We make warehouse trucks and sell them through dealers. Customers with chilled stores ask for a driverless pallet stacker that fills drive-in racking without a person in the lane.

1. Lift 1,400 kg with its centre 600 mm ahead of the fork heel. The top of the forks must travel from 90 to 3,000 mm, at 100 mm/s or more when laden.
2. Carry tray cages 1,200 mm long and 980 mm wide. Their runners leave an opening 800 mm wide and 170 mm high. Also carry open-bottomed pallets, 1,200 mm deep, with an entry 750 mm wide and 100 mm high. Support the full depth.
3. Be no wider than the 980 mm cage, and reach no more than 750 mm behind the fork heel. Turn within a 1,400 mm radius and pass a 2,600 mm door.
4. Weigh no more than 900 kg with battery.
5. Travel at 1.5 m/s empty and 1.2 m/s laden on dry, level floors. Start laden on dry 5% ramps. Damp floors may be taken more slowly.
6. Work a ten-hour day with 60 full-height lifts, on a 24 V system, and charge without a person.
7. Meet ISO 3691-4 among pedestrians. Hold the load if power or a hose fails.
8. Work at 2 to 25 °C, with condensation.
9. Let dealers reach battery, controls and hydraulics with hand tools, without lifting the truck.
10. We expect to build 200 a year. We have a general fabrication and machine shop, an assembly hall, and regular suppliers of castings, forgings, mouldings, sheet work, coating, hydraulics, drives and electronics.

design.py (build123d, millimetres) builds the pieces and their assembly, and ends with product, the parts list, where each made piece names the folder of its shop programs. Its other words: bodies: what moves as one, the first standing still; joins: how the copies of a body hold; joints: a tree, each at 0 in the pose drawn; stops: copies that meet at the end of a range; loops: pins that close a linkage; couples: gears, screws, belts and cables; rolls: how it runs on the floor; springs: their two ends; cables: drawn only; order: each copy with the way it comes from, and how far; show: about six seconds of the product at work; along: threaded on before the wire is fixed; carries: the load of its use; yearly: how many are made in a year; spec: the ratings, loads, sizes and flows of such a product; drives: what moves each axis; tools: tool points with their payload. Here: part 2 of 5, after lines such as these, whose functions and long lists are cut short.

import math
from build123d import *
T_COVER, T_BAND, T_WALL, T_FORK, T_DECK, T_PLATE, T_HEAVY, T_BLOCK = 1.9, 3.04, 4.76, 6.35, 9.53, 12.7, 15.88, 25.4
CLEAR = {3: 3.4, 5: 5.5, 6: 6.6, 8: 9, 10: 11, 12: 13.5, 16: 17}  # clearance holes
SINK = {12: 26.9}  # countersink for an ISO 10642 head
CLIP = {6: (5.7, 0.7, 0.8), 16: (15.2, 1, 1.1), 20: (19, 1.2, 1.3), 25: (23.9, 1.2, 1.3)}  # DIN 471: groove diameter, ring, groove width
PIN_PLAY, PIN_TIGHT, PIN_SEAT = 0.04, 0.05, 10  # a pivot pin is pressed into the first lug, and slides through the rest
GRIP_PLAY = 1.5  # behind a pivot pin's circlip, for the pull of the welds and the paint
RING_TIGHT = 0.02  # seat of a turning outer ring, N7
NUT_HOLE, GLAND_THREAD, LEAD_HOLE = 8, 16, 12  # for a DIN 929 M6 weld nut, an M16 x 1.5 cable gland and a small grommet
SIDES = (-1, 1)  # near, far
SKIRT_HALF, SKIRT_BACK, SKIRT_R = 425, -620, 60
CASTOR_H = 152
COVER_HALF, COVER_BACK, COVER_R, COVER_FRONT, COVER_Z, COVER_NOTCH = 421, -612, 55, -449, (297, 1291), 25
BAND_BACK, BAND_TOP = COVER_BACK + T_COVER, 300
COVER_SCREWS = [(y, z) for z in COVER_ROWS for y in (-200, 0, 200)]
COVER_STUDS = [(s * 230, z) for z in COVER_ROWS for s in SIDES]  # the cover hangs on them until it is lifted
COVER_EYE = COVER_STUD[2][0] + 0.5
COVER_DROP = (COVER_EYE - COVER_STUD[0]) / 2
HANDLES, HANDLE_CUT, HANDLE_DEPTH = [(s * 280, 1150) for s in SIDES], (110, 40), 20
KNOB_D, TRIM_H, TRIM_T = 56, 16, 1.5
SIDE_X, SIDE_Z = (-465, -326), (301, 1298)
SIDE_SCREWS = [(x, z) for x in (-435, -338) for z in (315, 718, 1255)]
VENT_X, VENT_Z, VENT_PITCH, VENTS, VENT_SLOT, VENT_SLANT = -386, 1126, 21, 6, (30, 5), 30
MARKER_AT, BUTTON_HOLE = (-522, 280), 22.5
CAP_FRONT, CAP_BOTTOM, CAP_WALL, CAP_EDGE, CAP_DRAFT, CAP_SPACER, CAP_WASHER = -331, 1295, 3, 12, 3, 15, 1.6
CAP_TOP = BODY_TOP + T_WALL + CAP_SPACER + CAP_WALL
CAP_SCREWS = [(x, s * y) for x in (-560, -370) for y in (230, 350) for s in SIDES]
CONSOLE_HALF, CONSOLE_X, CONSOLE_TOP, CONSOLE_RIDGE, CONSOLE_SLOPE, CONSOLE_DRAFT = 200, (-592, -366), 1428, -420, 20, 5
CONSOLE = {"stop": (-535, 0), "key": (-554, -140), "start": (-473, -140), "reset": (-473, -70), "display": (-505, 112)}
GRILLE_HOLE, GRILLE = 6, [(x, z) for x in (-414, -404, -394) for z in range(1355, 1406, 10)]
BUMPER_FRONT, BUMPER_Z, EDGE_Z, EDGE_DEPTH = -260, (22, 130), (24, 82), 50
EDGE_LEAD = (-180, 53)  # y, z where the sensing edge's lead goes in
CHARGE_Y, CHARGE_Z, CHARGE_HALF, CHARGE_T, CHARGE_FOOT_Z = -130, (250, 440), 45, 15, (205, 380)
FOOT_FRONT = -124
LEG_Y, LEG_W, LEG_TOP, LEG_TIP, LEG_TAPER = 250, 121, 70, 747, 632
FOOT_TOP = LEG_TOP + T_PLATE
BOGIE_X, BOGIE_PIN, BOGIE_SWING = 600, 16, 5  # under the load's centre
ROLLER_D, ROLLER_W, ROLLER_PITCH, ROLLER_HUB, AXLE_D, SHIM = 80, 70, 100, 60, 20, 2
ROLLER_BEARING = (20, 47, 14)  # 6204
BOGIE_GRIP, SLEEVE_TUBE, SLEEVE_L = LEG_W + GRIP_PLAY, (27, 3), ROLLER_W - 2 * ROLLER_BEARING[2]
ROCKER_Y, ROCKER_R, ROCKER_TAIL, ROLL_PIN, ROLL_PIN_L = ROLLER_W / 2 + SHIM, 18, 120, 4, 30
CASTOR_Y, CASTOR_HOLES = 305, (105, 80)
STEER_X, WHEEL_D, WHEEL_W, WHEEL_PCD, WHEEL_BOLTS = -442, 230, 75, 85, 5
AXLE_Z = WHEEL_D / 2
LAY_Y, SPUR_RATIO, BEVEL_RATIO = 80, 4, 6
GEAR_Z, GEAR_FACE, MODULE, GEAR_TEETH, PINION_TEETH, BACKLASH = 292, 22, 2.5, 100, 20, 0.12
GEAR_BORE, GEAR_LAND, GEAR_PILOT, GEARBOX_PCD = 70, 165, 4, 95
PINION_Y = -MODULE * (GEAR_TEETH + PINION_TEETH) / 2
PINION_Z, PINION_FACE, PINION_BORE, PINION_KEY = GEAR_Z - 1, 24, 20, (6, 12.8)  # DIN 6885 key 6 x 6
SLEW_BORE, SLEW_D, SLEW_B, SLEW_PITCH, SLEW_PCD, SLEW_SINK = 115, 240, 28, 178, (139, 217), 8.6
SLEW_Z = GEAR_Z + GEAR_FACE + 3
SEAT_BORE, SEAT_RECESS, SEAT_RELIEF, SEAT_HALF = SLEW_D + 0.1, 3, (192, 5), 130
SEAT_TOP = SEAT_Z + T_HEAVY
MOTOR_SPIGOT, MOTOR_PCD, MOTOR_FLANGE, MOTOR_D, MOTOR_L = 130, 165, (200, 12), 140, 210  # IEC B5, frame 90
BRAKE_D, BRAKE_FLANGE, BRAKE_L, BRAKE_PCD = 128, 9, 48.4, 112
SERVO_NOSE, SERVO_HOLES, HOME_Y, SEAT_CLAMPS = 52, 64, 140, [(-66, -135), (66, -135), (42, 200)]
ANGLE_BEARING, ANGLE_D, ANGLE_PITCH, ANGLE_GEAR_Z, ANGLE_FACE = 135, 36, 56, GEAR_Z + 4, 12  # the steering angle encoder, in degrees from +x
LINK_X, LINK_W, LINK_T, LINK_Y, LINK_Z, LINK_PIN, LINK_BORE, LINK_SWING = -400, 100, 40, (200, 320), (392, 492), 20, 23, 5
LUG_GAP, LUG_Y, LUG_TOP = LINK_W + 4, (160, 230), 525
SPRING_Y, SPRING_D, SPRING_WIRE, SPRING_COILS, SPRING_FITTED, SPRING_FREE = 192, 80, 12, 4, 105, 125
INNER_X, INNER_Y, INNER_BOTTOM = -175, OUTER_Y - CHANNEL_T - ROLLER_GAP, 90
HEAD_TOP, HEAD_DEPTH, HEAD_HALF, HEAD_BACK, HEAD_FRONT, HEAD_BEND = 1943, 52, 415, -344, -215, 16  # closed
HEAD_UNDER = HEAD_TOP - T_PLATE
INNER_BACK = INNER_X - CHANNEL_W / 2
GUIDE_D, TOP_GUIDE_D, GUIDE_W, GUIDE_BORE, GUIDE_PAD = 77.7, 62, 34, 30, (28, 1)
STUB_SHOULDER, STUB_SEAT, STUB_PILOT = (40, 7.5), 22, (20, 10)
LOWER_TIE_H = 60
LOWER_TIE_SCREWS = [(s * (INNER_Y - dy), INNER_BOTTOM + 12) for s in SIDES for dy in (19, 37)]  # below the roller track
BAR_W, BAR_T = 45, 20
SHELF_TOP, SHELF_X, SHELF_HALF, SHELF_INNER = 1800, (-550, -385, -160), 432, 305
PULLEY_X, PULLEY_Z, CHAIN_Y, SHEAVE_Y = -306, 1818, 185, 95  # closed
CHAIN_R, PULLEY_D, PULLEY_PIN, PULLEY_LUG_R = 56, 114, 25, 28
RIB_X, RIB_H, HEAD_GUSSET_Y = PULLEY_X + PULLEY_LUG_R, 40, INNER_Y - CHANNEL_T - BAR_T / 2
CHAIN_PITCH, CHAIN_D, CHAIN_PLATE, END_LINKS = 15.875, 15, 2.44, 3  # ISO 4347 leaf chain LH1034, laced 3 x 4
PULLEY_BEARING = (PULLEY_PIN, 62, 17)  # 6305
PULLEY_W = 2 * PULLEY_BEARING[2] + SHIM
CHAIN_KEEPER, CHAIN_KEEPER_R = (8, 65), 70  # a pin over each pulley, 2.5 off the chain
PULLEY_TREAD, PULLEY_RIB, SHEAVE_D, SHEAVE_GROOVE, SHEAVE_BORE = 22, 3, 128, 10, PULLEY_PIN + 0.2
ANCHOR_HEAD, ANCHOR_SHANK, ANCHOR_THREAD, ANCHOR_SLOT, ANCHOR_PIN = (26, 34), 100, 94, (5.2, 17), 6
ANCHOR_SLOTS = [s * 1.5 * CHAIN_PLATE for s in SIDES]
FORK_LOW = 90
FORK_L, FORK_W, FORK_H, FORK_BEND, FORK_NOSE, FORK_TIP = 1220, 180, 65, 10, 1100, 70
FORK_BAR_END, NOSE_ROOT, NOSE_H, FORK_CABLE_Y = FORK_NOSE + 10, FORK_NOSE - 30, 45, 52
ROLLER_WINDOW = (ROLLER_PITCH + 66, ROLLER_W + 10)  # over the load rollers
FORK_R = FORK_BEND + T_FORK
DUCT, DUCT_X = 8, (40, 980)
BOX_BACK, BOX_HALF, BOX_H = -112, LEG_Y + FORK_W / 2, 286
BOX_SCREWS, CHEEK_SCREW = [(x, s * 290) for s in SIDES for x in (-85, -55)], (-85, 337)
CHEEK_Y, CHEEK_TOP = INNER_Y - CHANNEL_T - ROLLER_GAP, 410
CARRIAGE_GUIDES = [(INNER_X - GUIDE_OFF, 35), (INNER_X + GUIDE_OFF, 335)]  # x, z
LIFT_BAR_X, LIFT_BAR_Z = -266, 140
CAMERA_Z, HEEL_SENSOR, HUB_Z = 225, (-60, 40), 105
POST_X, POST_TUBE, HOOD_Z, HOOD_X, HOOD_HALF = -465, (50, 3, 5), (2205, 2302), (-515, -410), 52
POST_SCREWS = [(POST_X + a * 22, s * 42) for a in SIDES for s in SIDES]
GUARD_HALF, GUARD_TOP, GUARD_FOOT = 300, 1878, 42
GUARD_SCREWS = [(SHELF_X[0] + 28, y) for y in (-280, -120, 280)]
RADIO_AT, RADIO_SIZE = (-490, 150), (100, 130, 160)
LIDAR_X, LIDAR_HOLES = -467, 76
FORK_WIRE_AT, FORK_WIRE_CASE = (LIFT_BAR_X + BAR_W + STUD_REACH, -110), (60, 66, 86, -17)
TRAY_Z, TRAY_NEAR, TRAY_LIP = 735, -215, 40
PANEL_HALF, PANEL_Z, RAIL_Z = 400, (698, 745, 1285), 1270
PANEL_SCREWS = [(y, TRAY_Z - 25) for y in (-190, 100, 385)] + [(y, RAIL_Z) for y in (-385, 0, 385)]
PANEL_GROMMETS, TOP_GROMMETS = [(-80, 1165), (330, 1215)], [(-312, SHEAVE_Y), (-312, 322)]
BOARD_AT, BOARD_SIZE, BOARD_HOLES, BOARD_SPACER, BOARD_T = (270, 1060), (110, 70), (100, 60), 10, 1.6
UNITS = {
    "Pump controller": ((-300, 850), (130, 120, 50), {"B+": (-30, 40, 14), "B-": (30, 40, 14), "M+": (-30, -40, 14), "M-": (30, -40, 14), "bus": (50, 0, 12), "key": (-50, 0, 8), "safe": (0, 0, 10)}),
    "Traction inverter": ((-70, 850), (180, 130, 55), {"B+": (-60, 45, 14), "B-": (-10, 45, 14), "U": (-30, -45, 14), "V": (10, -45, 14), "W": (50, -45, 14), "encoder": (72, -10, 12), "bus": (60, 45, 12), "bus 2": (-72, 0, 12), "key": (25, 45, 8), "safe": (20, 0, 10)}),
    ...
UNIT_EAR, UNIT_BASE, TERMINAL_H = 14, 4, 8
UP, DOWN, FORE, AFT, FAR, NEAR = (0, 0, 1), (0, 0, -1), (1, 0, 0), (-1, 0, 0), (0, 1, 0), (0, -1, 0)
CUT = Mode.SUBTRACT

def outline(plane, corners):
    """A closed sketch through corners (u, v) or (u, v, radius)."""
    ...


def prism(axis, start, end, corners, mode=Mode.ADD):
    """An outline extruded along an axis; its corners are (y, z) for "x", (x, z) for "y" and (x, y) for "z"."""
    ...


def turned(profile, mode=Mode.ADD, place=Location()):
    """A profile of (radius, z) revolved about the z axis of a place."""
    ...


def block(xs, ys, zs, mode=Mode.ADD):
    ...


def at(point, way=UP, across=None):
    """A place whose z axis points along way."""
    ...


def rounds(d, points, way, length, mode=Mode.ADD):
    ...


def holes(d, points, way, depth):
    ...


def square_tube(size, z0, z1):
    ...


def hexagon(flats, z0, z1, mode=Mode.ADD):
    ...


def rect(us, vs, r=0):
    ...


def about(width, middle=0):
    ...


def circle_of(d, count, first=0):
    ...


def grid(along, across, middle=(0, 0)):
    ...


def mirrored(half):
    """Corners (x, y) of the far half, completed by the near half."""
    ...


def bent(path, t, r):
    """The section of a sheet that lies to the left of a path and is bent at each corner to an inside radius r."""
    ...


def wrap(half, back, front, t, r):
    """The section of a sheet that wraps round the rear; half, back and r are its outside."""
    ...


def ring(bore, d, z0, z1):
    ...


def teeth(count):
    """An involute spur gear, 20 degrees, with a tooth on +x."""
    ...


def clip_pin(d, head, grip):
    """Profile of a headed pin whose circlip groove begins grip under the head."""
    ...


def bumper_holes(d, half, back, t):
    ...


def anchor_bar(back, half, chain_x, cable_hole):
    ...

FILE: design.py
def make_crosshead_rib():
    with BuildPart() as rib:
        block((0, BAR_T), about(2 * (HEAD_HALF - T_DECK)), (-T_PLATE - RIB_H, -T_PLATE))
    return rib.part


def make_crosshead_gusset():
    with BuildPart() as gusset:  # ties the rib to an upright's rear flange
        block((RIB_X + BAR_T, INNER_BACK), about(BAR_T), (-T_PLATE - RIB_H, -T_PLATE))
    return gusset.part


def make_pulley_lug():
    r = PULLEY_LUG_R
    with BuildPart() as lug:
        prism("y", *about(T_PLATE), [(-r, -r, r), (r, -r, r), (r, HEAD_UNDER - PULLEY_Z), (-r, HEAD_UNDER - PULLEY_Z)])
        holes(PULLEY_PIN, [(0, -T_PLATE / 2, 0)], FAR, T_PLATE)  # reamed in line after welding
        holes(CHAIN_KEEPER[0], [(0, -T_PLATE / 2, CHAIN_KEEPER_R)], FAR, T_PLATE)
    return lug.part


def make_lower_tie():
    with BuildPart() as tie:
        prism("x", -T_PLATE, 0, rect((-INNER_Y, INNER_Y), (INNER_BOTTOM, INNER_BOTTOM + LOWER_TIE_H), 6))
        holes(CLEAR[8], [(0, y, z) for y, z in LOWER_TIE_SCREWS], AFT, T_PLATE)
    return tie.part


PULLEY_GAP = PULLEY_W + 2 * SHIM + 1
PULLEY_GRIP = PULLEY_GAP + 2 * T_PLATE + GRIP_PLAY


def make_chain_pulley():
    r, w, seat, tread = PULLEY_D / 2, PULLEY_W / 2, (PULLEY_BEARING[1] - RING_TIGHT) / 2, CHAIN_R - CHAIN_D / 2
    half = [(seat - PULLEY_RIB, SHIM / 2), (seat, SHIM / 2), (seat, w - 0.5), (seat + 0.5, w), (r - 1, w), (r, w - 1), (r, PULLEY_TREAD / 2), (tread, PULLEY_TREAD / 2)]
    with BuildPart() as pulley:
        turned(half + [(x, -z) for x, z in reversed(half)])
    return pulley.part


def make_cable_sheave():
    r, w, bore = SHEAVE_D / 2, PULLEY_GAP / 2 - 0.5, SHEAVE_BORE / 2
    half = [(bore, w - 0.5), (bore + 0.5, w), (r - 1, w), (r, w - 1), (r, SHEAVE_GROOVE / 2), (CHAIN_R - SHEAVE_GROOVE / 2 + 1, SHEAVE_GROOVE / 2)]
    with BuildPart() as sheave:
        turned(half + [(x, -z) for x, z in reversed(half)])
    return sheave.part


def make_pulley_pin():
    with BuildPart() as pin:
        turned(clip_pin(PULLEY_PIN, (38, 4), PULLEY_GRIP))
    return pin.part


ANCHOR_EYE = ANCHOR_HEAD[1] - 8


def make_chain_anchor():
    r, high = ANCHOR_HEAD[0] / 2, ANCHOR_HEAD[1]
    with BuildPart() as anchor:  # M16, with a comb that takes the chain's inner link and holds its pin in four shears
        turned([(0, -ANCHOR_SHANK), (6.5, -ANCHOR_SHANK), (8, 1.5 - ANCHOR_SHANK), (8, 0), (r, 0), (r, high - 1), (r - 1, high), (0, high)])
        for y in ANCHOR_SLOTS:
            block((-r, r), about(ANCHOR_SLOT[0], y), (high - ANCHOR_SLOT[1], high), CUT)
        holes(ANCHOR_PIN, [(0, -r, ANCHOR_EYE)], FAR, 2 * r)
    return anchor.part


# ================================================================ carriage
def make_fork():
    half, root = FORK_W / 2, FORK_W / 2 - FORK_R - 3
    with BuildPart() as fork:
        prism("x", BOX_BACK, FORK_NOSE - 8, bent([(half, -FORK_H), (half, 0), (-half, 0), (-half, -FORK_H)], T_FORK, FORK_BEND))
        prism("z", -T_FORK, 0, mirrored([(FORK_NOSE - 8, root), (FORK_NOSE, root), (FORK_NOSE, half), (FORK_L, FORK_TIP / 2, 12)]))
        prism("y", -half, half, [(FORK_NOSE - 108, -FORK_H), (FORK_NOSE - 8, -FORK_H), (FORK_NOSE - 8, 10 - FORK_H)], CUT)
        prism("z", -T_FORK, 0, rect((-75, -25), about(10, FORK_CABLE_Y), 5), CUT)
        prism("z", -T_FORK, 0, rect(about(ROLLER_WINDOW[0], BOGIE_X), about(ROLLER_WINDOW[1]), 15), CUT)
    return fork.part


def make_fork_bar():
    top = -FORK_R
    with BuildPart() as bar:  # stiffens each flange from inside and laps the nose; welded along its lower edge, and on top at both ends
        prism("y", *about(T_PLATE), [(BOX_BACK, -FORK_H), (300, -FORK_H), (FORK_BAR_END, top - 30), (FORK_BAR_END, top), (BOX_BACK, top)])
    return bar.part


NOSE_FACE = FORK_L - 6


def make_fork_nose():
    root, tip, knee = FORK_W / 2 - T_FORK - T_PLATE, FORK_TIP / 2 - 3, FORK_NOSE + 30
    with BuildPart() as nose:  # its legs run back between the fork bars
        prism("z", -T_FORK - NOSE_H, -T_FORK, bent([(NOSE_ROOT, -root), (knee, -root), (NOSE_FACE, -tip), (NOSE_FACE, tip), (knee, root), (NOSE_ROOT, root)], T_WALL, 5))
        holes(12, [(NOSE_FACE, 0, -T_FORK - NOSE_H / 2)], AFT, T_WALL)
    return nose.part


def box_wall(x0, x1):
    """A wall between the carriage's sides; it follows both forks round their bends."""
    prism("x", x0, x1, rect(about(2 * (BOX_HALF - T_FORK)), (-FORK_H, BOX_H - T_FORK)))
    for s in SIDES:
        prism("x", x0, x1, rect(about(FORK_W, s * LEG_Y), (-2 * FORK_H, 0), FORK_R), CUT)


CAMERA_SIZE, CAMERA_PITCH = (90, 26, 26), 104
HUB_PITCH, HUB_PORTS = 130, (-45, -15, 15, 45)


def make_carriage_front():
    with BuildPart() as wall:
        box_wall(-T_DECK, 0)
        prism("x", -T_DECK, 0, rect(about(CAMERA_SIZE[0] + 4), about(CAMERA_SIZE[1] + 4, CAMERA_Z), 2), CUT)
        holes(3, [(0, y, CAMERA_Z) for y in about(CAMERA_PITCH + 8)], AFT, T_DECK)
        holes(18, [(0, *HEEL_SENSOR)], AFT, T_DECK)  # M18 x 1 load sensor
    return wall.part


def make_carriage_back():
    with BuildPart() as wall:
        box_wall(BOX_BACK, BOX_BACK + T_PLATE)
        prism("x", BOX_BACK, BOX_BACK + T_PLATE, rect((-140, 140), (HUB_Z + 30, BOX_H - 35), 25), CUT)  # reaches the sensors
        holes(5, [(BOX_BACK, y, HUB_Z) for y in about(HUB_PITCH)], FORE, T_PLATE)
    return wall.part


def make_carriage_top():
    with BuildPart() as top:
        block((BOX_BACK, 0), (-BOX_HALF, BOX_HALF), (-T_FORK, 0))
        holes(6, [(*p, 0) for p in BOX_SCREWS], DOWN, T_FORK)  # for a load backrest; screws plug them
    return top.part


def make_carriage_side():
    drop = FORK_R - math.sqrt(FORK_R**2 - FORK_BEND**2)
    with BuildPart() as side:  # stands on the fork's bend, in line with its flange; the groove between them is welded full
        block((BOX_BACK, 0), about(T_FORK), (-drop, BOX_H - T_FORK))
    return side.part


def make_carriage_cheek():
    back, foot = INNER_X - 35, FOOT_TOP - FORK_LOW
    with BuildPart() as cheek:  # its foot lands on the foot plate, and keeps the lowered forks off the legs
        prism("y", *about(T_HEAVY), [(back, foot, 10), (FOOT_FRONT - 10, foot), (BOX_BACK, 0), (BOX_BACK, BOX_H), (-62, BOX_H), (-62, CHEEK_TOP - 60, 15), (-90, CHEEK_TOP, 15), (back + 15, CHEEK_TOP, 20), (back, CHEEK_TOP - 50, 20),
                                     (back, LIFT_BAR_Z + 90, 20), (LIFT_BAR_X, LIFT_BAR_Z + BAR_T + 12, 6), (LIFT_BAR_X, LIFT_BAR_Z - 12, 6), (back, LIFT_BAR_Z - 30, 12)])
        holes(STUB_PILOT[0], [(x, -T_HEAVY / 2, z) for x, z in CARRIAGE_GUIDES], FAR, T_HEAVY)
        holes(6, [(CHEEK_SCREW[0], -T_HEAVY / 2, CHEEK_SCREW[1])], FAR, T_HEAVY)  # for a load backrest
    return cheek.part


def make_lift_bar():
    with BuildPart() as bar:  # the chains pull on it
        anchor_bar(LIFT_BAR_X, CHEEK_Y - T_HEAVY, PULLEY_X + CHAIN_R, GLAND_THREAD)
        holes(6, [(LIFT_BAR_X + BAR_W, FORK_WIRE_AT[1], BAR_T / 2)], AFT, 15)  # the fork wire's stud
    return bar.part


# ================================================================ bogies
def make_rocker():
    swing, reach = math.radians(BOGIE_SWING), ROLLER_PITCH / 2 + ROCKER_R
    tail = (LEG_TOP - T_HEAVY - ROLLER_D / 2 - ROCKER_TAIL * math.sin(swing)) / math.cos(swing)  # the tails stop under the leg's top
    half = [(reach, -ROCKER_R, 15), (reach + 22, tail - 14, 15), (ROCKER_TAIL, tail - 8), (ROCKER_TAIL, tail), (reach + 14, tail, 10), (reach, ROCKER_R, 10)]
    with BuildPart() as rocker:
        prism("y", *about(T_DECK), half + [(-c[0], *c[1:]) for c in reversed(half)])
        holes(AXLE_D, [(x, -T_DECK / 2, 0) for x in about(ROLLER_PITCH)], FAR, T_DECK)
        holes(BOGIE_PIN + 2, [(0, -T_DECK / 2, 0)], FAR, T_DECK)
        holes(ROLL_PIN, [(x, 0, ROCKER_R) for x in about(ROLLER_PITCH)], DOWN, 2 * ROCKER_R)
    return rocker.part


def make_roller_axle():
    r, end = (AXLE_D - 0.02) / 2, ROCKER_Y + T_DECK
    with BuildPart() as axle:
        turned([(0, -end), (r - 0.5, -end), (r, 0.5 - end), (r, end - 0.5), (r - 0.5, end), (0, end)])
        holes(ROLL_PIN, [(0, -AXLE_D, s * (ROCKER_Y + T_DECK / 2)) for s in SIDES], FAR, 2 * AXLE_D)
    return axle.part


def make_roller_sleeve():
    with BuildPart() as sleeve:  # keeps the inner rings apart
        turned(ring(SLEEVE_TUBE[0] - 2 * SLEEVE_TUBE[1], SLEEVE_TUBE[0], *about(SLEEVE_L)))
    return sleeve.part


def make_bogie_pin():
    with BuildPart() as pin:
        turned(clip_pin(BOGIE_PIN, (22, 3), BOGIE_GRIP))
    return pin.part


# ================================================================ drive seat and steering
SERVO_SCREWS = grid(SERVO_HOLES, SERVO_HOLES, (0, PINION_Y))
LUG_X = [LINK_X + s * (LUG_GAP + T_PLATE) / 2 for s in SIDES]
LINK_GRIP = LUG_GAP + 2 * T_PLATE + GRIP_PLAY
ANGLE_AT = Rot(0, 0, ANGLE_BEARING) * Pos(-PINION_Y, 0, 0)

def make_drive_seat():
    h, (x0, x1), end = SEAT_HALF, [x - STEER_X + s * 14 for x, s in zip(LUG_X, SIDES)], LUG_Y[1] + 5
    with BuildPart() as seat:
        prism("z", 0, T_HEAVY, [(-50, PINION_Y - 48, 15), (50, PINION_Y - 48, 15), (h, -70, 80), (h, 120, 60), (x1, end, 8), (x0, end, 8), (-h - 20, 92, 15), (-h, -70, 80)])
        holes(SEAT_BORE, [(0, 0, 0)], UP, SEAT_RECESS)
        holes(SEAT_RELIEF[0], [(0, 0, 0)], UP, SEAT_RELIEF[1])
        holes(MOTOR_SPIGOT, [(0, 0, 0)], UP, T_HEAVY)
        holes(SERVO_NOSE, [(0, PINION_Y, 0)], UP, T_HEAVY)
        holes(8, [(*p, 0) for p in circle_of(SLEW_PCD[1], 12, 15)], UP, T_HEAVY)
        holes(10, [(*p, 0) for p in circle_of(MOTOR_PCD, 4, 45)], UP, T_HEAVY)
        holes(6, [(*p, T_HEAVY) for p in SERVO_SCREWS], DOWN, 11)
        holes(12, [(0, HOME_Y, 0)], UP, T_HEAVY)  # M12 x 1 home switch
        holes(CLEAR[6], [(*p, 0) for p in SEAT_CLAMPS], UP, T_HEAVY)  # hold the plate on the mill
        with Locations(ANGLE_AT):  # the angle encoder slides into mesh along this notch
            holes(ANGLE_D + 1, [(0, 0, 0)], UP, T_HEAVY)
            block((0, 50), about(ANGLE_D + 1), (0, T_HEAVY), CUT)
            holes(5, [(0, y, 0) for y in about(ANGLE_PITCH)], UP, T_HEAVY)
    return seat.part


def make_seat_lug():
    with BuildPart() as lug:
        prism("x", *about(T_PLATE), rect(LUG_Y, (SEAT_TOP, LUG_TOP)))
        holes(LINK_PIN, [(-T_PLATE / 2, LINK_Y[0], z) for z in LINK_Z], FORE, T_PLATE)
    return lug.part


def make_link():
    with BuildPart() as link:
        block(about(LINK_W), (LINK_Y[0] - LINK_T / 2, LINK_Y[1] + LINK_T / 2), about(LINK_T))
        holes(LINK_BORE, [(-LINK_W / 2, y, 0) for y in LINK_Y], FORE, LINK_W)
    return link.part


def make_link_pin():
    with BuildPart() as pin:
        turned(clip_pin(LINK_PIN, (26, 4), LINK_GRIP))
    return pin.part


def make_drive_spring():
    with BuildPart() as spring:
        turned(ring(SPRING_D - 2 * SPRING_WIRE, SPRING_D, 0, SPRING_FITTED))
    return spring.part


GEAR_TOP, GEAR_SINK = SLEW_Z - GEAR_Z + GEAR_PILOT, (14, 9)


def make_ring_gear():
    land, pilot, bore = SLEW_Z - GEAR_Z, (SLEW_BORE - PIN_PLAY) / 2, GEAR_BORE / 2
    with BuildPart() as gear:
        extrude(teeth(GEAR_TEETH), amount=GEAR_FACE, dir=UP)
        turned([(0, GEAR_FACE), (GEAR_LAND / 2 + 2 * (land - GEAR_FACE), GEAR_FACE), (GEAR_LAND / 2, land), (pilot, land), (pilot, GEAR_TOP - 0.5), (pilot - 0.5, GEAR_TOP), (0, GEAR_TOP)])
        turned([(0, 0), (bore + 1, 0), (bore, 1), (bore, GEAR_TOP), (0, GEAR_TOP)], CUT)
        holes(CLEAR[8], [(*p, 0) for p in circle_of(SLEW_PCD[0], 12, 15)], UP, land)
        holes(GEAR_SINK[0], [(*p, 0) for p in circle_of(SLEW_PCD[0], 12, 15)], UP, GEAR_SINK[1])
        holes(CLEAR[10], [(*p, 0) for p in circle_of(GEARBOX_PCD, 6)], UP, GEAR_TOP)
    return gear.part


def make_steering_pinion():
    r = PINION_BORE / 2
    with BuildPart() as pinion:
        extrude(teeth(PINION_TEETH), amount=PINION_FACE, dir=UP)
        turned([(0, 0), (r, 0), (r, PINION_FACE - 0.5), (r + 0.5, PINION_FACE), (0, PINION_FACE)], CUT)
        block((0, PINION_KEY[1]), about(PINION_KEY[0]), (0, PINION_FACE), CUT)
    return pinion.part


# ================================================================ covers
def charging_notch():
    prism("x", COVER_BACK - TRIM_T, BAND_BACK, rect(about(2 * CHARGE_HALF + 10, CHARGE_Y), (COVER_Z[0] - 10, CHARGE_Z[1] + 5), 8), CUT)


def make_red_cover():
    (z0, z1), reach = COVER_Z, COVER_FRONT + COVER_NOTCH
    with BuildPart() as cover:  # ends under the cap's skirt, and comes off with the cap in place
        prism("z", z0, z1, wrap(COVER_HALF, COVER_BACK, reach, T_COVER, COVER_R))
        prism("y", -COVER_HALF, COVER_HALF, [(COVER_FRONT, z0), (reach, z0), (reach, z1 - 3), (COVER_FRONT, z1 - 3, COVER_NOTCH)], CUT)
        charging_notch()
        holes(CLEAR[6], [(COVER_BACK, y, z) for y, z in COVER_SCREWS], FORE, T_COVER)
        holes(COVER_EYE, [(COVER_BACK, y, z - COVER_DROP) for y, z in COVER_STUDS], FORE, T_COVER)
        holes(KNOB_D + 8, [(COVER_BACK, *UNITS["Isolator"][0])], FORE, T_COVER)
        for y, z in HANDLES:
            prism("x", COVER_BACK, BAND_BACK, rect(about(HANDLE_CUT[0], y), about(HANDLE_CUT[1], z), 4), CUT)
    return cover.part


def make_cover_trim(side):
    with BuildPart() as trim:
        prism("z", COVER_Z[0], COVER_Z[0] + TRIM_H, wrap(COVER_HALF + TRIM_T, COVER_BACK - TRIM_T, COVER_FRONT, TRIM_T, COVER_R + TRIM_T))
        charging_notch()
        block((COVER_BACK - TRIM_T, COVER_FRONT), (CHARGE_Y, -side * SKIRT_HALF), COVER_Z, CUT)
    return trim.part


def make_cover_handle():
    wide, high = HANDLE_CUT[0] - 0.4, HANDLE_CUT[1] - 0.4
    with BuildPart() as handle:  # a shut pocket, which snaps into the sheet
        prism("z", 0, 2, rect(about(wide + 12), about(high + 12), 8))
        prism("z", -HANDLE_DEPTH, 0, rect(about(wide), about(high), 4))
        barb = [(high / 2, -T_COVER - 6), (high / 2 + 0.8, -T_COVER), (-high / 2 - 0.8, -T_COVER), (-high / 2, -T_COVER - 6)]
        prism("x", *about(30), barb)
        prism("z", 1.5 - HANDLE_DEPTH, 2, rect(about(wide - 3), about(high - 3), 2.5), CUT)
    return handle.part


def make_side_panel():
    with BuildPart() as panel:
        prism("y", *about(T_COVER), rect(SIDE_X, SIDE_Z, 3))
        with BuildSketch(Plane.XZ):
            with Locations(*[(VENT_X, VENT_Z + k * VENT_PITCH) for k in range(VENTS)]):
                SlotOverall(*VENT_SLOT, rotation=VENT_SLANT)
        extrude(amount=T_COVER, both=True, mode=CUT)
        holes(CLEAR[6], [(x, -T_COVER / 2, z) for x, z in SIDE_SCREWS], FAR, T_COVER)
    return panel.part


CONSOLE_UP = (-math.sin(math.radians(CONSOLE_SLOPE)), 0, math.cos(math.radians(CONSOLE_SLOPE)))
GRILLE_WAY = (0, math.cos(math.radians(CONSOLE_DRAFT)), -math.sin(math.radians(CONSOLE_DRAFT)))


def on_console(x, y):
    return Vector(x, y, CONSOLE_TOP - (CONSOLE_RIDGE - x) * math.tan(math.radians(CONSOLE_SLOPE)))


def cap_body(inset, below=0):
    """The cap with its console as a solid, inset from its outside; it runs on past the open front."""
    lean, hump, slope = (math.tan(math.radians(a)) for a in (CAP_DRAFT, CONSOLE_DRAFT, CONSOLE_SLOPE))
    top, bottom = CAP_TOP - inset, CAP_BOTTOM - below
    with BuildPart() as body:
        sections = []
        for z in (bottom, top):
            out = CAP_WALL + 0.8 - inset - (z - CAP_BOTTOM) * lean
            sections.append(outline(Plane.XY.offset(z), rect((COVER_BACK - out, CAP_FRONT + 100), (-COVER_HALF - out, COVER_HALF + out), COVER_R + out)))
        loft(sections, ruled=True)
        fillet(body.edges().group_by(Axis.Z)[-1], CAP_EDGE - inset)
        with BuildPart(mode=Mode.PRIVATE) as console:
            (x0, x1), crown, foot = CONSOLE_X, CONSOLE_TOP - inset, top - 5
            x0, x1, half = x0 + inset, x1 - inset, CONSOLE_HALF - inset
            ridge = CONSOLE_RIDGE + inset * math.tan(math.radians(CONSOLE_SLOPE / 2))
            brow = (crown - (ridge - x0) * slope - foot) / (1 - hump * slope)
            prism("y", -half, half, [(x0, foot), (x1, foot), (x1 - (crown - foot) * hump, crown), (ridge, crown), (x0 + brow * hump, foot + brow)])
            prism("x", x0, x1, [(-half, foot), (half, foot), (half - (CONSOLE_TOP + 5 - foot) * hump, CONSOLE_TOP + 5), ((CONSOLE_TOP + 5 - foot) * hump - half, CONSOLE_TOP + 5)], Mode.INTERSECT)
            fillet([e for e in console.edges() if e.center().Z > foot + 1], 10 - inset)
        add(console.part)
        fillet([e for e in body.edges() if abs(e.center().Z - top) < 0.01 and abs(e.center().Y) < CONSOLE_HALF + 5 and CONSOLE_X[0] - 2 < e.center().X < CONSOLE_X[1] + 2], 3 + inset)
    return body.part


def make_top_cap():
    with BuildPart() as cap:
        add(cap_body(0))
        add(cap_body(CAP_WALL, 2), mode=CUT)
        block((CAP_FRONT, 0), about(1000), (CAP_BOTTOM, CONSOLE_TOP), CUT)
        holes(CLEAR[6], [(x, y, CAP_TOP) for x, y in CAP_SCREWS], DOWN, CAP_WALL)
        holes(BUTTON_HOLE, [on_console(*p) - Vector(CONSOLE_UP) * 5 for p in CONSOLE.values()], CONSOLE_UP, 10)
        holes(GRILLE_HOLE, [(x, -CONSOLE_HALF, z) for x, z in GRILLE], GRILLE_WAY, 15)
    return cap.part


def make_console_plate():
    slant = math.cos(math.radians(CONSOLE_SLOPE))
    with BuildPart() as plate:  # under the console's face, from the ridge down; it takes a fist on the stop button
        prism("z", -T_COVER, 0, rect((-168, -8), about(2 * CONSOLE_HALF - 42), 6))
        holes(BUTTON_HOLE, [((x - CONSOLE_RIDGE) / slant, y, 0) for x, y in CONSOLE.values()], DOWN, T_COVER)
    return plate.part


BUMPER_HALF, BUMPER_BACK = SKIRT_HALF + T_BAND, SKIRT_BACK - T_BAND


def make_bumper_band():
    with BuildPart() as band:
        prism("z", *BUMPER_Z, wrap(BUMPER_HALF, BUMPER_BACK, BUMPER_FRONT, T_BAND, SKIRT_R + T_BAND))
        bumper_holes(CLEAR[6], BUMPER_HALF, BUMPER_BACK, T_BAND)
        holes(LEAD_HOLE + 8, [(BUMPER_BACK, *EDGE_LEAD)], FORE, T_BAND)
    return band.part


# ================================================================ sensor head and electrics
HEAD_CAMERA_Z = 50


def make_head_guard():
    back, high = SHELF_X[0], GUARD_TOP - SHELF_TOP
    with BuildPart() as guard:
        prism("y", -GUARD_HALF, GUARD_HALF, bent([(back, high), (back, 0), (back + GUARD_FOOT, 0)], T_BAND, 3))
        prism("x", back, back + T_BAND, rect(about(CAMERA_SIZE[0] + 4), about(CAMERA_SIZE[1] + 4, HEAD_CAMERA_Z), 2), CUT)
        holes(3, [(back, y, HEAD_CAMERA_Z) for y in about(CAMERA_PITCH + 8)], FORE, T_BAND)
        block((back + 10, back + GUARD_FOOT), about(RADIO_SIZE[1] + 10, RADIO_AT[1]), (0, T_BAND), CUT)  # round the wireless box
        holes(CLEAR[6], [(x, y, 0) for x, y in GUARD_SCREWS], UP, T_BAND)
    return guard.part


def make_post_foot():
    with BuildPart() as foot:
        prism("z", 0, T_FORK, rect(about(70, POST_X), about(110), 6))
        holes(CLEAR[6], [(x, y, 0) for x, y in POST_SCREWS], UP, T_FORK)
        holes(10, [(POST_X, 0, 0)], UP, T_FORK)  # vent
    return foot.part


def make_scanner_post():
    with BuildPart() as post:
        square_tube(POST_TUBE, SHELF_TOP + T_FORK, HOOD_Z[0])
    return post.part


LIDAR_PLUG_Z = 26


def make_scanner_hood():
    (x0, x1), high = HOOD_X, HOOD_Z[1] - HOOD_Z[0]
    with BuildPart() as hood:
        prism("y", -HOOD_HALF, HOOD_HALF, bent([(x0, 0), (x1, 0), (x1, high), (x0, high)], T_BAND, 3))
        holes(CLEAR[5], [(*p, 0) for p in grid(LIDAR_HOLES, LIDAR_HOLES, (LIDAR_X, 0))], UP, T_BAND)
        holes(16, [(x1, 25, LIDAR_PLUG_Z)], AFT, T_BAND)
    return hood.part


def unit_screws(name):
    """(y, z) of the four screws of a unit on the panel."""
    middle, (wide, high, _), _ = UNITS[name]
    return grid(wide + UNIT_EAR, high - 20, middle)


def make_electrical_panel():
    bottom, step, top = PANEL_Z
    with BuildPart() as panel:  # also the drives' heat sink
        prism("x", -T_FORK, 0, [(-PANEL_HALF, step, 8), (TRAY_NEAR, step, 8), (TRAY_NEAR, bottom, 8), (PANEL_HALF, bottom, 8), (PANEL_HALF, top, 8), (-PANEL_HALF, top, 8)])
        holes(CLEAR[6], [(0, *p) for p in PANEL_SCREWS], AFT, T_FORK)
        holes(5, [(0, *p) for name in UNITS for p in unit_screws(name)], AFT, T_FORK)
        holes(3, [(0, *p) for p in grid(*BOARD_HOLES, BOARD_AT)], AFT, T_FORK)
        holes(40, [(0, *p) for p in PANEL_GROMMETS], AFT, T_FORK)
    return panel.part


def make_output_board():
    with BuildPart() as board:
        prism("z", 0, BOARD_T, rect(about(BOARD_SIZE[0]), about(BOARD_SIZE[1])))
        holes(3.2, [(*p, 0) for p in grid(*BOARD_HOLES)], UP, BOARD_T)
    return board.part


# ================================================================ standard parts
def make_screw(kind, d, length):
    """ISO4762 cap, ISO7380 button or ISO10642 countersunk screw."""
    r = d / 2
    shank = [(0, -length), (r - 0.5, -length), (r, 0.5 - length)]
    with BuildPart() as screw:
        if kind == "ISO4762":
            head, top = {3: 5.5, 5: 8.5, 6: 10, 8: 13, 10: 16, 12: 18, 16: 24}[d] / 2, d
            turned(shank + [(r, 0), (head, 0), (head, 0.9 * d), (head - 0.1 * d, d), (0, d)])
        elif kind == "ISO7380":
            head, top = {3: 5.7, 5: 9.5, 6: 10.5, 8: 14}[d] / 2, 0.55 * d
            turned(shank + [(r, 0), (head, 0), (head, 0.15 * top), (0.8 * head, 0.6 * top), (0.45 * head, top), (0, top)])
        else:
            head, top = SINK[d] / 2, 0
            turned(shank + [(r, r - head), (head, 0), (0, 0)])
        hexagon(0.62 * d, top - 0.4 * d, top, CUT)
    return screw.part


def make_shoulder_screw(shoulder, grip, head, d, length):
    """The head's underside lies on z = 0."""
    r, tip = (shoulder - 0.02) / 2, -grip - length
    with BuildPart() as screw:
        turned([(0, tip), (d / 2 - 0.5, tip), (d / 2, tip + 0.5), (d / 2, -grip), (r, -grip), (r, 0), (head[0] / 2, 0), (head[0] / 2, head[1] - 0.6), (head[0] / 2 - 0.6, head[1]), (0, head[1])])
        hexagon(0.5 * shoulder, 0.4 * head[1], head[1], CUT)
    return screw.part


STANDOFF_THREAD = 10


def make_standoff():
    with BuildPart() as standoff:
        hexagon(10, 0, CAP_SPACER)
        rounds(6, [(0, 0, 0)], DOWN, STANDOFF_THREAD)
        holes(6, [(0, 0, CAP_SPACER)], DOWN, STANDOFF_THREAD)
    return standoff.part


def make_nut(d, flats, high):
    with BuildPart() as nut:
        hexagon(flats, 0, high)
        holes(d, [(0, 0, 0)], UP, high)
    return nut.part


def make_weld_nut():
    with BuildPart() as nut:  # DIN 929 M6
        hexagon(11, 0, 5)
        rounds(NUT_HOLE - 0.2, [(0, 0, 0)], DOWN, 0.7)
        holes(6, [(0, 0, 5)], DOWN, 6)
    return nut.part


def make_cable_gland():
    with BuildPart() as gland:
        turned([(0, -6), (GLAND_THREAD / 2, -6), (GLAND_THREAD / 2, 0), (8.5, 0), (8.5, 21, 3), (0, 21)])
        hexagon(18, 0, 5)
        hexagon(18, 6, 13)
        holes(9.8, [(0, 0, -6)], UP, 27)
    return gland.part


def make_cable_duct():
    with BuildPart() as duct:
        block(DUCT_X, about(DUCT), about(DUCT))
        block(DUCT_X, about(DUCT - 2), about(DUCT - 2), CUT)
    return duct.part


def make_ring(bore, d, high):
    with BuildPart() as part:
        turned(ring(bore, d, 0, high))
    return part.part


def make_inner_ring(bore, d, wide):
    return make_ring(bore, bore + 0.32 * (d - bore), wide)


def make_outer_ring(bore, d, wide):
    return make_ring(bore + 0.32 * (d - bore) + 0.06, d, wide)


def make_circlip(d):
    groove, thick, _ = CLIP[d]
    with BuildPart() as clip:
        with BuildSketch():
            with Locations((0, 0.02 * d)):
                Circle(groove / 2 + 0.12 * d)
            Circle(groove / 2, mode=CUT)
            Rectangle(0.18 * d, d, align=(Align.CENTER, Align.MAX), mode=CUT)
        extrude(amount=thick)
    return clip.part


def make_bush(bore, d, length, flange):
    """Flanged composite bush; the flange's underside lies on z = 0."""
    wall = (d - bore) / 2
    with BuildPart() as bush:
        turned([(bore / 2, wall - length), (d / 2, wall - length), (d / 2, 0), (flange / 2, 0), (flange / 2, wall), (bore / 2, wall)])
    return bush.part


def make_clevis_pin(d, grip):
    r, (groove, _, width) = d / 2 - 0.02, CLIP[d]
    with BuildPart() as pin:
        turned([(0, -2), (r + 2, -2), (r + 2, 0), (r, 0), (r, grip), (groove / 2, grip), (groove / 2, grip + width), (r, grip + width), (r, grip + 2.5), (r - 0.5, grip + 3), (0, grip + 3)])
    return pin.part


def make_spring_pin(d, length):
    """ISO 8752, as fitted; it runs down from z = 0."""
    wall, taper = {4: (0.8, 0.75), 8: (1.5, 1.8)}[d]
    with BuildPart() as pin:
        with Locations((0, 0, -length / 2)):
            Cylinder(d / 2, length)
            chamfer(pin.edges().filter_by(GeomType.CIRCLE), taper, 0.5 * wall)
            Cylinder(d / 2 - wall, length, mode=CUT)
        block(about(0.12 * d), (-d, 0), (-length, 0), CUT)
    return pin.part


def make_grommet(hole, bore, sheet):
    r = hole / 2
    with BuildPart() as grommet:
        turned([(bore / 2, -2), (r, -2), (r + 1.2, 0), (r, 0), (r, sheet), (r + 3, sheet), (r + 3, sheet + 2), (bore / 2, sheet + 2)])
    return grommet.part


def make_guide_inner():
    pad, top = GUIDE_PAD[0] / 2, GUIDE_W + GUIDE_PAD[1]
    with BuildPart() as race:  # shut at its end, where the side-thrust pad stands proud of the roller
        turned([(GUIDE_BORE / 2, 0), (21, 0), (21, GUIDE_W - 1), (pad, GUIDE_W - 1), (pad, top), (0, top), (0, STUB_SEAT), (GUIDE_BORE / 2, STUB_SEAT)])
    return race.part


def make_guide_tyre(d):
    with BuildPart() as tyre:
        turned([(21.03, 0), (d / 2 - 1, 0), (d / 2, 1), (d / 2, GUIDE_W - 3), (d / 2 - 3, GUIDE_W), (21.03, GUIDE_W)])
    return tyre.part


# ================================================================ wheels
def make_roller_hub():
    w, (_, seat, deep) = ROLLER_W / 2, ROLLER_BEARING
    half = [(19, w - deep), ((seat - RING_TIGHT) / 2, w - deep), ((seat - RING_TIGHT) / 2, w), (ROLLER_HUB / 2, w)]
    with BuildPart() as hub:
        turned(half + [(r, -z) for r, z in reversed(half)])
    return hub.part


def make_tyre(bore, d, wide, edge):
    with BuildPart() as tyre:
        turned([(bore / 2, -wide / 2), (d / 2, -wide / 2, edge), (d / 2, wide / 2, edge), (bore / 2, wide / 2)])
    return tyre.part


# Swivel castors under the decks
SWIVEL_CASTOR_PLATE_D = 125  # wheel diameter
SWIVEL_CASTOR_PLATE_W = 50  # tread width
SWIVEL_CASTOR_PLATE_H = CASTOR_H  # total height, floor to plate top
SWIVEL_CASTOR_PLATE_PL = 135  # plate length
SWIVEL_CASTOR_PLATE_PW = 110  # plate width
SWIVEL_CASTOR_PLATE_PT = 6  # plate thickness
SWIVEL_CASTOR_PLATE_HX = CASTOR_HOLES[0]  # bolt holes apart, along the plate's length
SWIVEL_CASTOR_PLATE_HY = CASTOR_HOLES[1]  # bolt holes apart, along its width
SWIVEL_CASTOR_PLATE_HOLE = CLEAR[10]  # bolt hole
SWIVEL_CASTOR_PLATE_OFF = 38  # axle behind the swivel axis
SWIVEL_CASTOR_PLATE_HUB = 56  # hub length, between the fork's legs
SWIVEL_CASTOR_PLATE_AXLE = 12  # axle bolt
SWIVEL_CASTOR_PLATE_T = 6  # fork sheet thickness
SWIVEL_CASTOR_PLATE_RACE = 74  # diameter of the swivel bearing
SWIVEL_CASTOR_PLATE_RH = 11  # height of the swivel bearing


def make_swivel_castor_plate_plate():
    with BuildPart() as plate:
        with Locations((0, 0, -SWIVEL_CASTOR_PLATE_PT / 2)):
            Box(SWIVEL_CASTOR_PLATE_PL, SWIVEL_CASTOR_PLATE_PW, SWIVEL_CASTOR_PLATE_PT)
        fillet(plate.edges().filter_by(Axis.Z), 8)
        with GridLocations(SWIVEL_CASTOR_PLATE_HX, SWIVEL_CASTOR_PLATE_HY, 2, 2):
            Hole(SWIVEL_CASTOR_PLATE_HOLE / 2)
        with Locations((0, 0, -SWIVEL_CASTOR_PLATE_PT)):  # upper ball race
            Cone(0.36 * SWIVEL_CASTOR_PLATE_RACE, 0.46 * SWIVEL_CASTOR_PLATE_RACE, 0.45 * SWIVEL_CASTOR_PLATE_RH, rotation=(180, 0, 0), align=(Align.CENTER, Align.CENTER, Align.MIN))
        floor = SWIVEL_CASTOR_PLATE_PT + SWIVEL_CASTOR_PLATE_RH + SWIVEL_CASTOR_PLATE_T
        rounds(SWIVEL_CASTOR_PLATE_AXLE + 2, [(0, 0, 0)], DOWN, floor + 0.2)  # king pin, riveted under the fork
        with Locations((0, 0, -floor - 0.2)):
            Cone(0.8 * SWIVEL_CASTOR_PLATE_AXLE + 1, 0.6 * SWIVEL_CASTOR_PLATE_AXLE, 0.3 * SWIVEL_CASTOR_PLATE_AXLE, rotation=(180, 0, 0), align=(Align.CENTER, Align.CENTER, Align.MIN))
        Cylinder(0.8 * SWIVEL_CASTOR_PLATE_AXLE, SWIVEL_CASTOR_PLATE_PT, mode=Mode.SUBTRACT)  # the pin's head lies sunk in the plate
    return plate.part


def make_swivel_castor_plate_fork():
    top, axle = -SWIVEL_CASTOR_PLATE_PT - SWIVEL_CASTOR_PLATE_RH, SWIVEL_CASTOR_PLATE_D / 2 - SWIVEL_CASTOR_PLATE_H
    with BuildPart() as fork:
        with BuildSketch(Plane.YZ):  # bent sheet: a crown and two legs
            with Locations((0, top - SWIVEL_CASTOR_PLATE_H)):
                RectangleRounded(SWIVEL_CASTOR_PLATE_HUB + 2 * SWIVEL_CASTOR_PLATE_T, 2 * SWIVEL_CASTOR_PLATE_H, 2 * SWIVEL_CASTOR_PLATE_T)
                RectangleRounded(SWIVEL_CASTOR_PLATE_HUB, 2 * SWIVEL_CASTOR_PLATE_H - 2 * SWIVEL_CASTOR_PLATE_T, SWIVEL_CASTOR_PLATE_T, mode=Mode.SUBTRACT)
        extrude(amount=2 * SWIVEL_CASTOR_PLATE_D, both=True)
        with BuildSketch(Plane.XZ):  # outline from the side
            with Locations((-SWIVEL_CASTOR_PLATE_OFF, axle)):
                Circle(1.3 * SWIVEL_CASTOR_PLATE_AXLE)
            with Locations((0, top - SWIVEL_CASTOR_PLATE_RH / 2)):
                Rectangle(SWIVEL_CASTOR_PLATE_RACE, SWIVEL_CASTOR_PLATE_RH)
            make_hull()
        extrude(amount=SWIVEL_CASTOR_PLATE_D, both=True, mode=Mode.INTERSECT)
        with Locations((0, 0, top)):  # lower ball race
            Cone(SWIVEL_CASTOR_PLATE_RACE / 2, 0.46 * SWIVEL_CASTOR_PLATE_RACE, 0.5 * SWIVEL_CASTOR_PLATE_RH, align=(Align.CENTER, Align.CENTER, Align.MIN))
        with Locations((0, 0, top)):
            Cylinder(SWIVEL_CASTOR_PLATE_AXLE / 2 + 1.1, 3 * SWIVEL_CASTOR_PLATE_RH, mode=Mode.SUBTRACT)
        with Locations(Location((-SWIVEL_CASTOR_PLATE_OFF, 0, axle), (90, 0, 0))):
            Cylinder(SWIVEL_CASTOR_PLATE_AXLE / 2, SWIVEL_CASTOR_PLATE_HUB + 2 * SWIVEL_CASTOR_PLATE_T + 1.6 * SWIVEL_CASTOR_PLATE_AXLE)
        for side in (-1, 1):  # bolt head and nut
            with BuildSketch(Plane((-SWIVEL_CASTOR_PLATE_OFF, side * (SWIVEL_CASTOR_PLATE_HUB / 2 + SWIVEL_CASTOR_PLATE_T), axle), (1, 0, 0), (0, side, 0))):
                RegularPolygon(0.8 * SWIVEL_CASTOR_PLATE_AXLE, 6, major_radius=False)
            extrude(amount=0.65 * SWIVEL_CASTOR_PLATE_AXLE)
    return fork.part


def make_swivel_castor_plate_wheel():
    with BuildPart() as wheel:
        with Locations(Location((-SWIVEL_CASTOR_PLATE_OFF, 0, SWIVEL_CASTOR_PLATE_D / 2 - SWIVEL_CASTOR_PLATE_H), (90, 0, 0))):
            Cylinder(SWIVEL_CASTOR_PLATE_D / 2, SWIVEL_CASTOR_PLATE_W)
        fillet(wheel.edges().filter_by(GeomType.CIRCLE), 0.16 * SWIVEL_CASTOR_PLATE_W)
        for side in (-1, 1):
            with Locations(Location((-SWIVEL_CASTOR_PLATE_OFF, side * SWIVEL_CASTOR_PLATE_W / 2, SWIVEL_CASTOR_PLATE_D / 2 - SWIVEL_CASTOR_PLATE_H), (90, 0, 0))):
                Cylinder(0.38 * SWIVEL_CASTOR_PLATE_D, 0.06 * SWIVEL_CASTOR_PLATE_W, mode=Mode.SUBTRACT)  # the rim lies in from the tread
                Cylinder(0.33 * SWIVEL_CASTOR_PLATE_D, 0.6 * SWIVEL_CASTOR_PLATE_W, mode=Mode.SUBTRACT)
        with Locations(Location((-SWIVEL_CASTOR_PLATE_OFF, 0, SWIVEL_CASTOR_PLATE_D / 2 - SWIVEL_CASTOR_PLATE_H), (90, 0, 0))):
            Cylinder(0.9 * SWIVEL_CASTOR_PLATE_AXLE + 2, SWIVEL_CASTOR_PLATE_HUB - 0.4)
            Cylinder(SWIVEL_CASTOR_PLATE_AXLE / 2 + 0.1, 2 * SWIVEL_CASTOR_PLATE_HUB, mode=Mode.SUBTRACT)
    return wheel.part


CASTOR_AXLE = (-SWIVEL_CASTOR_PLATE_OFF, 0, SWIVEL_CASTOR_PLATE_D / 2 - SWIVEL_CASTOR_PLATE_H)
HUB_FACE, HUB_WEB, RIM_D = -10, 12, 184


def make_drive_wheel():
    w = WHEEL_W / 2
    with BuildPart() as wheel:
        turned([(25.05, HUB_FACE), (25.05, HUB_FACE - HUB_WEB), (74, HUB_FACE - HUB_WEB), (80, -w), (RIM_D / 2, -w), (RIM_D / 2, w), (82, w), (76, HUB_FACE)])
        holes(CLEAR[12], [(*p, HUB_FACE) for p in circle_of(WHEEL_PCD, WHEEL_BOLTS)], DOWN, HUB_WEB)
    return wheel.part


# ================================================================ traction unit
AXLE = at((0, 0, AXLE_Z), FAR)
SPUR_Z, SPUR_R = (248, 266), LAY_Y / (1 + SPUR_RATIO)
TAPER_Y, LAY_BEARING_Z, CROWN_R = (28, 100), (192, 226), 66
MOTOR_STUB, GEARBOX_BORE, INPUT_BEARING_Z = 40, 24, (GEAR_Z - 15, GEAR_Z - 1)
COUPLING_D, COUPLING_Z, COUPLING_PINS = 54, (GEAR_Z + 13, GEAR_Z + 20, GEAR_Z + 32, SEAT_TOP - 5), circle_of(38, 6)  # z: under the flange, under and over the elastic ring, over the hub
COUPLING_TIGHT, COUPLING_PLAY, COUPLING_LEAD = 0.02, 1, 1  # the hub's bore, M7 on the motor's k6 shaft; its end play over the elastic ring; the lead-in of its pins

def make_gearbox_case():
    with BuildPart() as case:
        prism("z", 234, GEAR_Z, [(-85, -85, 85), (85, -85, 85), (85, 20, 60), (68, LAY_Y + 72, 68), (-68, LAY_Y + 72, 68), (-85, 20, 60)])
        block(about(80), (44, 118), (AXLE_Z, 234))
        turned([(0, 10), (42, 10), (42, 42), (78, 42), (78, 118), (72, 124), (0, 124)], place=AXLE)
        rounds(GEAR_BORE - 0.05, [(0, 0, GEAR_Z)], UP, 12)
        holes(2 * (LAY_Y - SPUR_R) + 3, [(0, LAY_Y, SPUR_Z[0] - 2)], UP, 22)
        turned([(0, SPUR_Z[0] - 2), (20, SPUR_Z[0] - 2), (20, INPUT_BEARING_Z[0]), (27.5, INPUT_BEARING_Z[0]), (27.5, GEAR_Z + 12), (0, GEAR_Z + 12)], CUT)
        holes(52, [(0, LAY_Y, AXLE_Z + 60)], UP, SPUR_Z[0] - AXLE_Z - 60)
        turned([(0, 10), (26, 10), (26, TAPER_Y[0]), (36, TAPER_Y[0]), (36, 50), (70, 50), (70, 98), (36, 98), (36, 119), (0, 119)], CUT, AXLE)
        holes(10, [(*p, GEAR_Z) for p in circle_of(GEARBOX_PCD, 6)], DOWN, 21)
    return case.part


def make_input_shaft():
    flange, top = COUPLING_Z[:2]
    with BuildPart() as shaft:  # ends in the lower half of an elastic coupling
        turned([(0, SPUR_Z[0]), (SPUR_R - 0.1, SPUR_Z[0]), (SPUR_R - 0.1, SPUR_Z[1]), (15, SPUR_Z[1]), (15, flange), (COUPLING_D / 2, flange), (COUPLING_D / 2, top), (0, top)])
        rounds(10, [(*p, top) for p in COUPLING_PINS[::2]], UP, 11)
    return shaft.part


def make_coupling_ring():
    with BuildPart() as elastic:  # takes up the offset between motor and gearbox
        turned(ring(GEARBOX_BORE + 2, COUPLING_D, *COUPLING_Z[1:3]))
        holes(10, [(*p, COUPLING_Z[1]) for p in COUPLING_PINS], UP, COUPLING_Z[2] - COUPLING_Z[1])
    return elastic.part


def make_coupling_hub():
    low, top, bore = COUPLING_Z[2] + COUPLING_PLAY, COUPLING_Z[3], (GEARBOX_BORE - COUPLING_TIGHT) / 2
    with BuildPart() as hub:  # supplied with the gearbox, and fitted to the motor
        turned([(bore, low), (COUPLING_D / 2, low), (COUPLING_D / 2, top), (bore + 0.5, top), (bore, top - 0.5)])
        rounds(10, [(*p, low) for p in COUPLING_PINS[1::2]], DOWN, 11)
        chamfer(hub.edges().group_by(Axis.Z)[0], COUPLING_LEAD)
        block((0, 15.3), about(8), (low, top), CUT)  # DIN 6885 key 8 x 7
    return hub.part


def make_lay_shaft():
    r, heel, toe = LAY_Y - SPUR_R - 0.1, CROWN_R, 44
    with BuildPart() as shaft:  # bevel pinion below, helical wheel above
        turned([(0, AXLE_Z + toe), (toe / BEVEL_RATIO, AXLE_Z + toe), (heel / BEVEL_RATIO, AXLE_Z + heel), (heel / BEVEL_RATIO, AXLE_Z + heel + 5), (12.5, AXLE_Z + heel + 5), (12.5, SPUR_Z[0]), (r, SPUR_Z[0]), (r, SPUR_Z[1]), (0, SPUR_Z[1])])
    return shaft.part


def make_wheel_shaft():
    cone = lambda r: (r, LAY_Y - r / BEVEL_RATIO - 0.2)
    with BuildPart() as shaft:  # hub flange and crown wheel
        turned([(0, HUB_FACE - HUB_WEB), (24, HUB_FACE - HUB_WEB), (25, HUB_FACE - HUB_WEB + 1), (25, HUB_FACE), (55, HUB_FACE), (55, 6), (17.5, 6), (17.5, 53), (CROWN_R, 53), cone(CROWN_R), cone(44), (44, 64), (17.5, 64), (17.5, 118), (0, 118)])
        holes(12, [(*p, HUB_FACE) for p in circle_of(WHEEL_PCD, WHEEL_BOLTS)], UP, 16)
    return shaft.part


MOTOR_BEARING, MOTOR_BEARING_Z, PACK_Z, ROTOR_R = (25, 52, 15), (2, 190), (48, 160), 40
MOTOR_STUDS, MOTOR_STUD_Z, MOTOR_BOX = {"U": -30, "V": 0, "W": 30}, 150, MOTOR_D / 2 + 16


def make_motor_housing():
    r, (flange, thick), (low, high), seat = MOTOR_D / 2, MOTOR_FLANGE, MOTOR_BEARING_Z, MOTOR_BEARING[1] / 2
    with BuildPart() as housing:
        turned([(16, -3.5), (MOTOR_SPIGOT / 2 - 0.03, -3.5), (MOTOR_SPIGOT / 2 - 0.03, 0), (flange / 2, 0), (flange / 2, thick), (r, thick), (r, MOTOR_L), (14, MOTOR_L), (14, high + 15), (seat, high + 15),
                (seat, high - 2), (r - 7, high - 2), (r - 7, 20), (seat, 20), (seat, low), (16, low)])
        for z in range(40, 120, 16):  # cooling ribs
            turned(ring(MOTOR_D - 2, MOTOR_D + 6, z, z + 6))
        block((-MOTOR_BOX, 6 - r), about(90), about(44, MOTOR_STUD_Z))
        rounds(14, [(-MOTOR_BOX, y, MOTOR_STUD_Z) for y in MOTOR_STUDS.values()], AFT, TERMINAL_H)
        holes(CLEAR[10], [(*p, 0) for p in circle_of(MOTOR_PCD, 4, 45)], UP, thick)
        holes(6, [(*p, MOTOR_L) for p in circle_of(BRAKE_PCD, 3)], DOWN, 14)
    return housing.part


def make_motor_stator():
    (z0, z1), bore, r = PACK_Z, ROTOR_R + 0.3, MOTOR_D / 2 - 7
    with BuildPart() as stator:  # laminations with a winding head at each end
        turned([(bore, z0), (bore + 3, z0), (bore + 3, z0 - 22, 6), (r - 3, z0 - 22, 6), (r - 3, z0), (r, z0), (r, z1), (r - 3, z1), (r - 3, z1 + 22, 6), (bore + 3, z1 + 22, 6), (bore + 3, z1), (bore, z1)])
    return stator.part


BRAKE_Z = MOTOR_L + BRAKE_FLANGE
ENCODER_Z, ENCODER_H, ENCODER_PLUGS = BRAKE_Z + BRAKE_L, 26, {"inverter": -8, "safety": 8}


def make_motor_rotor():
    (z0, z1), (low, high), stub, top = PACK_Z, MOTOR_BEARING_Z, GEARBOX_BORE / 2, ENCODER_Z + 18
    with BuildPart() as rotor:
        turned([(0, -MOTOR_STUB), (stub - 1, -MOTOR_STUB), (stub, 1 - MOTOR_STUB), (stub, 0), (12.5, 0), (12.5, low + 15), (15, low + 15), (15, z0), (ROTOR_R, z0), (ROTOR_R, z1), (15, z1), (15, high),
                (12.5, high), (12.5, MOTOR_L), (10, MOTOR_L), (10, BRAKE_Z + 22), (6, BRAKE_Z + 22), (6, top), (0, top)])
        block((0, 15), about(7.96), (8 - MOTOR_STUB, -10))  # keys, as supplied
        block((0, 12.5), about(5.96), (BRAKE_Z + 1, BRAKE_Z + 19))
    return rotor.part


BRAKE_DISC, BRAKE_PLATE = 9, 7
BRAKE_BOLTS = [(*p, 0) for p in circle_of(BRAKE_PCD, 3)]


def make_brake_flange():
    with BuildPart() as flange:  # the disc's steel counter-face
        turned(ring(55, BRAKE_D, 0, BRAKE_FLANGE))
        holes(6.4, BRAKE_BOLTS, UP, BRAKE_FLANGE)
    return flange.part


def make_brake_body():
    low = BRAKE_DISC + BRAKE_PLATE + 0.2
    with BuildPart() as body:
        turned(ring(35, BRAKE_D, low, BRAKE_L))
        rounds(10, BRAKE_BOLTS, UP, low)
        holes(6.4, BRAKE_BOLTS, UP, BRAKE_L)
        rounds(10, [(2 - BRAKE_D / 2, 0, 28)], AFT, 10)
    return body.part


def make_brake_plate():
    with BuildPart() as plate:
        turned(ring(35, BRAKE_D - 1, BRAKE_DISC, BRAKE_DISC + BRAKE_PLATE))
        holes(10.1, BRAKE_BOLTS, UP, BRAKE_L)
    return plate.part


def make_brake_disc():
    with BuildPart() as disc:
        turned([(10.02, 0), (50, 0), (50, BRAKE_DISC), (17, BRAKE_DISC), (17, 20), (10.02, 20)])
        block((0, 12.8), about(6), (0, 20), CUT)
    return disc.part


def make_encoder_case():
    with BuildPart() as case:
        turned([(7, 0), (BRAKE_D / 2, 0), (BRAKE_D / 2, 2), (29, 2), (29, ENCODER_H), (0, ENCODER_H), (0, ENCODER_H - 4), (25, ENCODER_H - 4), (25, 4), (7, 4)])
        holes(6.4, BRAKE_BOLTS, UP, 2)
        rounds(12, [(-26, y, 14) for y in ENCODER_PLUGS.values()], AFT, 15)
    return case.part


def make_encoder_disc():
    with BuildPart() as disc:
        turned([(6, 4.1), (10, 4.1), (10, 12), (24.9, 12), (24.9, 14), (10, 14), (10, 18), (6, 18)])
    return disc.part


SERVO_FLANGE, SERVO_NOSE_L, SERVO_PLUGS = 8, SEAT_TOP - PINION_Z - PINION_FACE - 5, {"motor": 150, "encoder": 190}


def make_servo_case():
    with BuildPart() as case:
        prism("z", 0, SERVO_FLANGE, rect(about(80), about(80), 8))
        turned([(0, -SERVO_NOSE_L), (SERVO_NOSE / 2 - 1, -SERVO_NOSE_L), (SERVO_NOSE / 2 - 0.03, 1 - SERVO_NOSE_L), (SERVO_NOSE / 2 - 0.03, 0), (36, 0), (36, 85), (32, 90), (32, 175), (29, 175), (29, 205), (0, 205)])
        holes(25.1, [(0, 0, -SERVO_NOSE_L)], UP, 50)
        holes(CLEAR[6], [(*p, 0) for p in grid(SERVO_HOLES, SERVO_HOLES)], UP, SERVO_FLANGE)
        rounds(16, [(-26, 0, z) for z in SERVO_PLUGS.values()], AFT, 20)
    return case.part
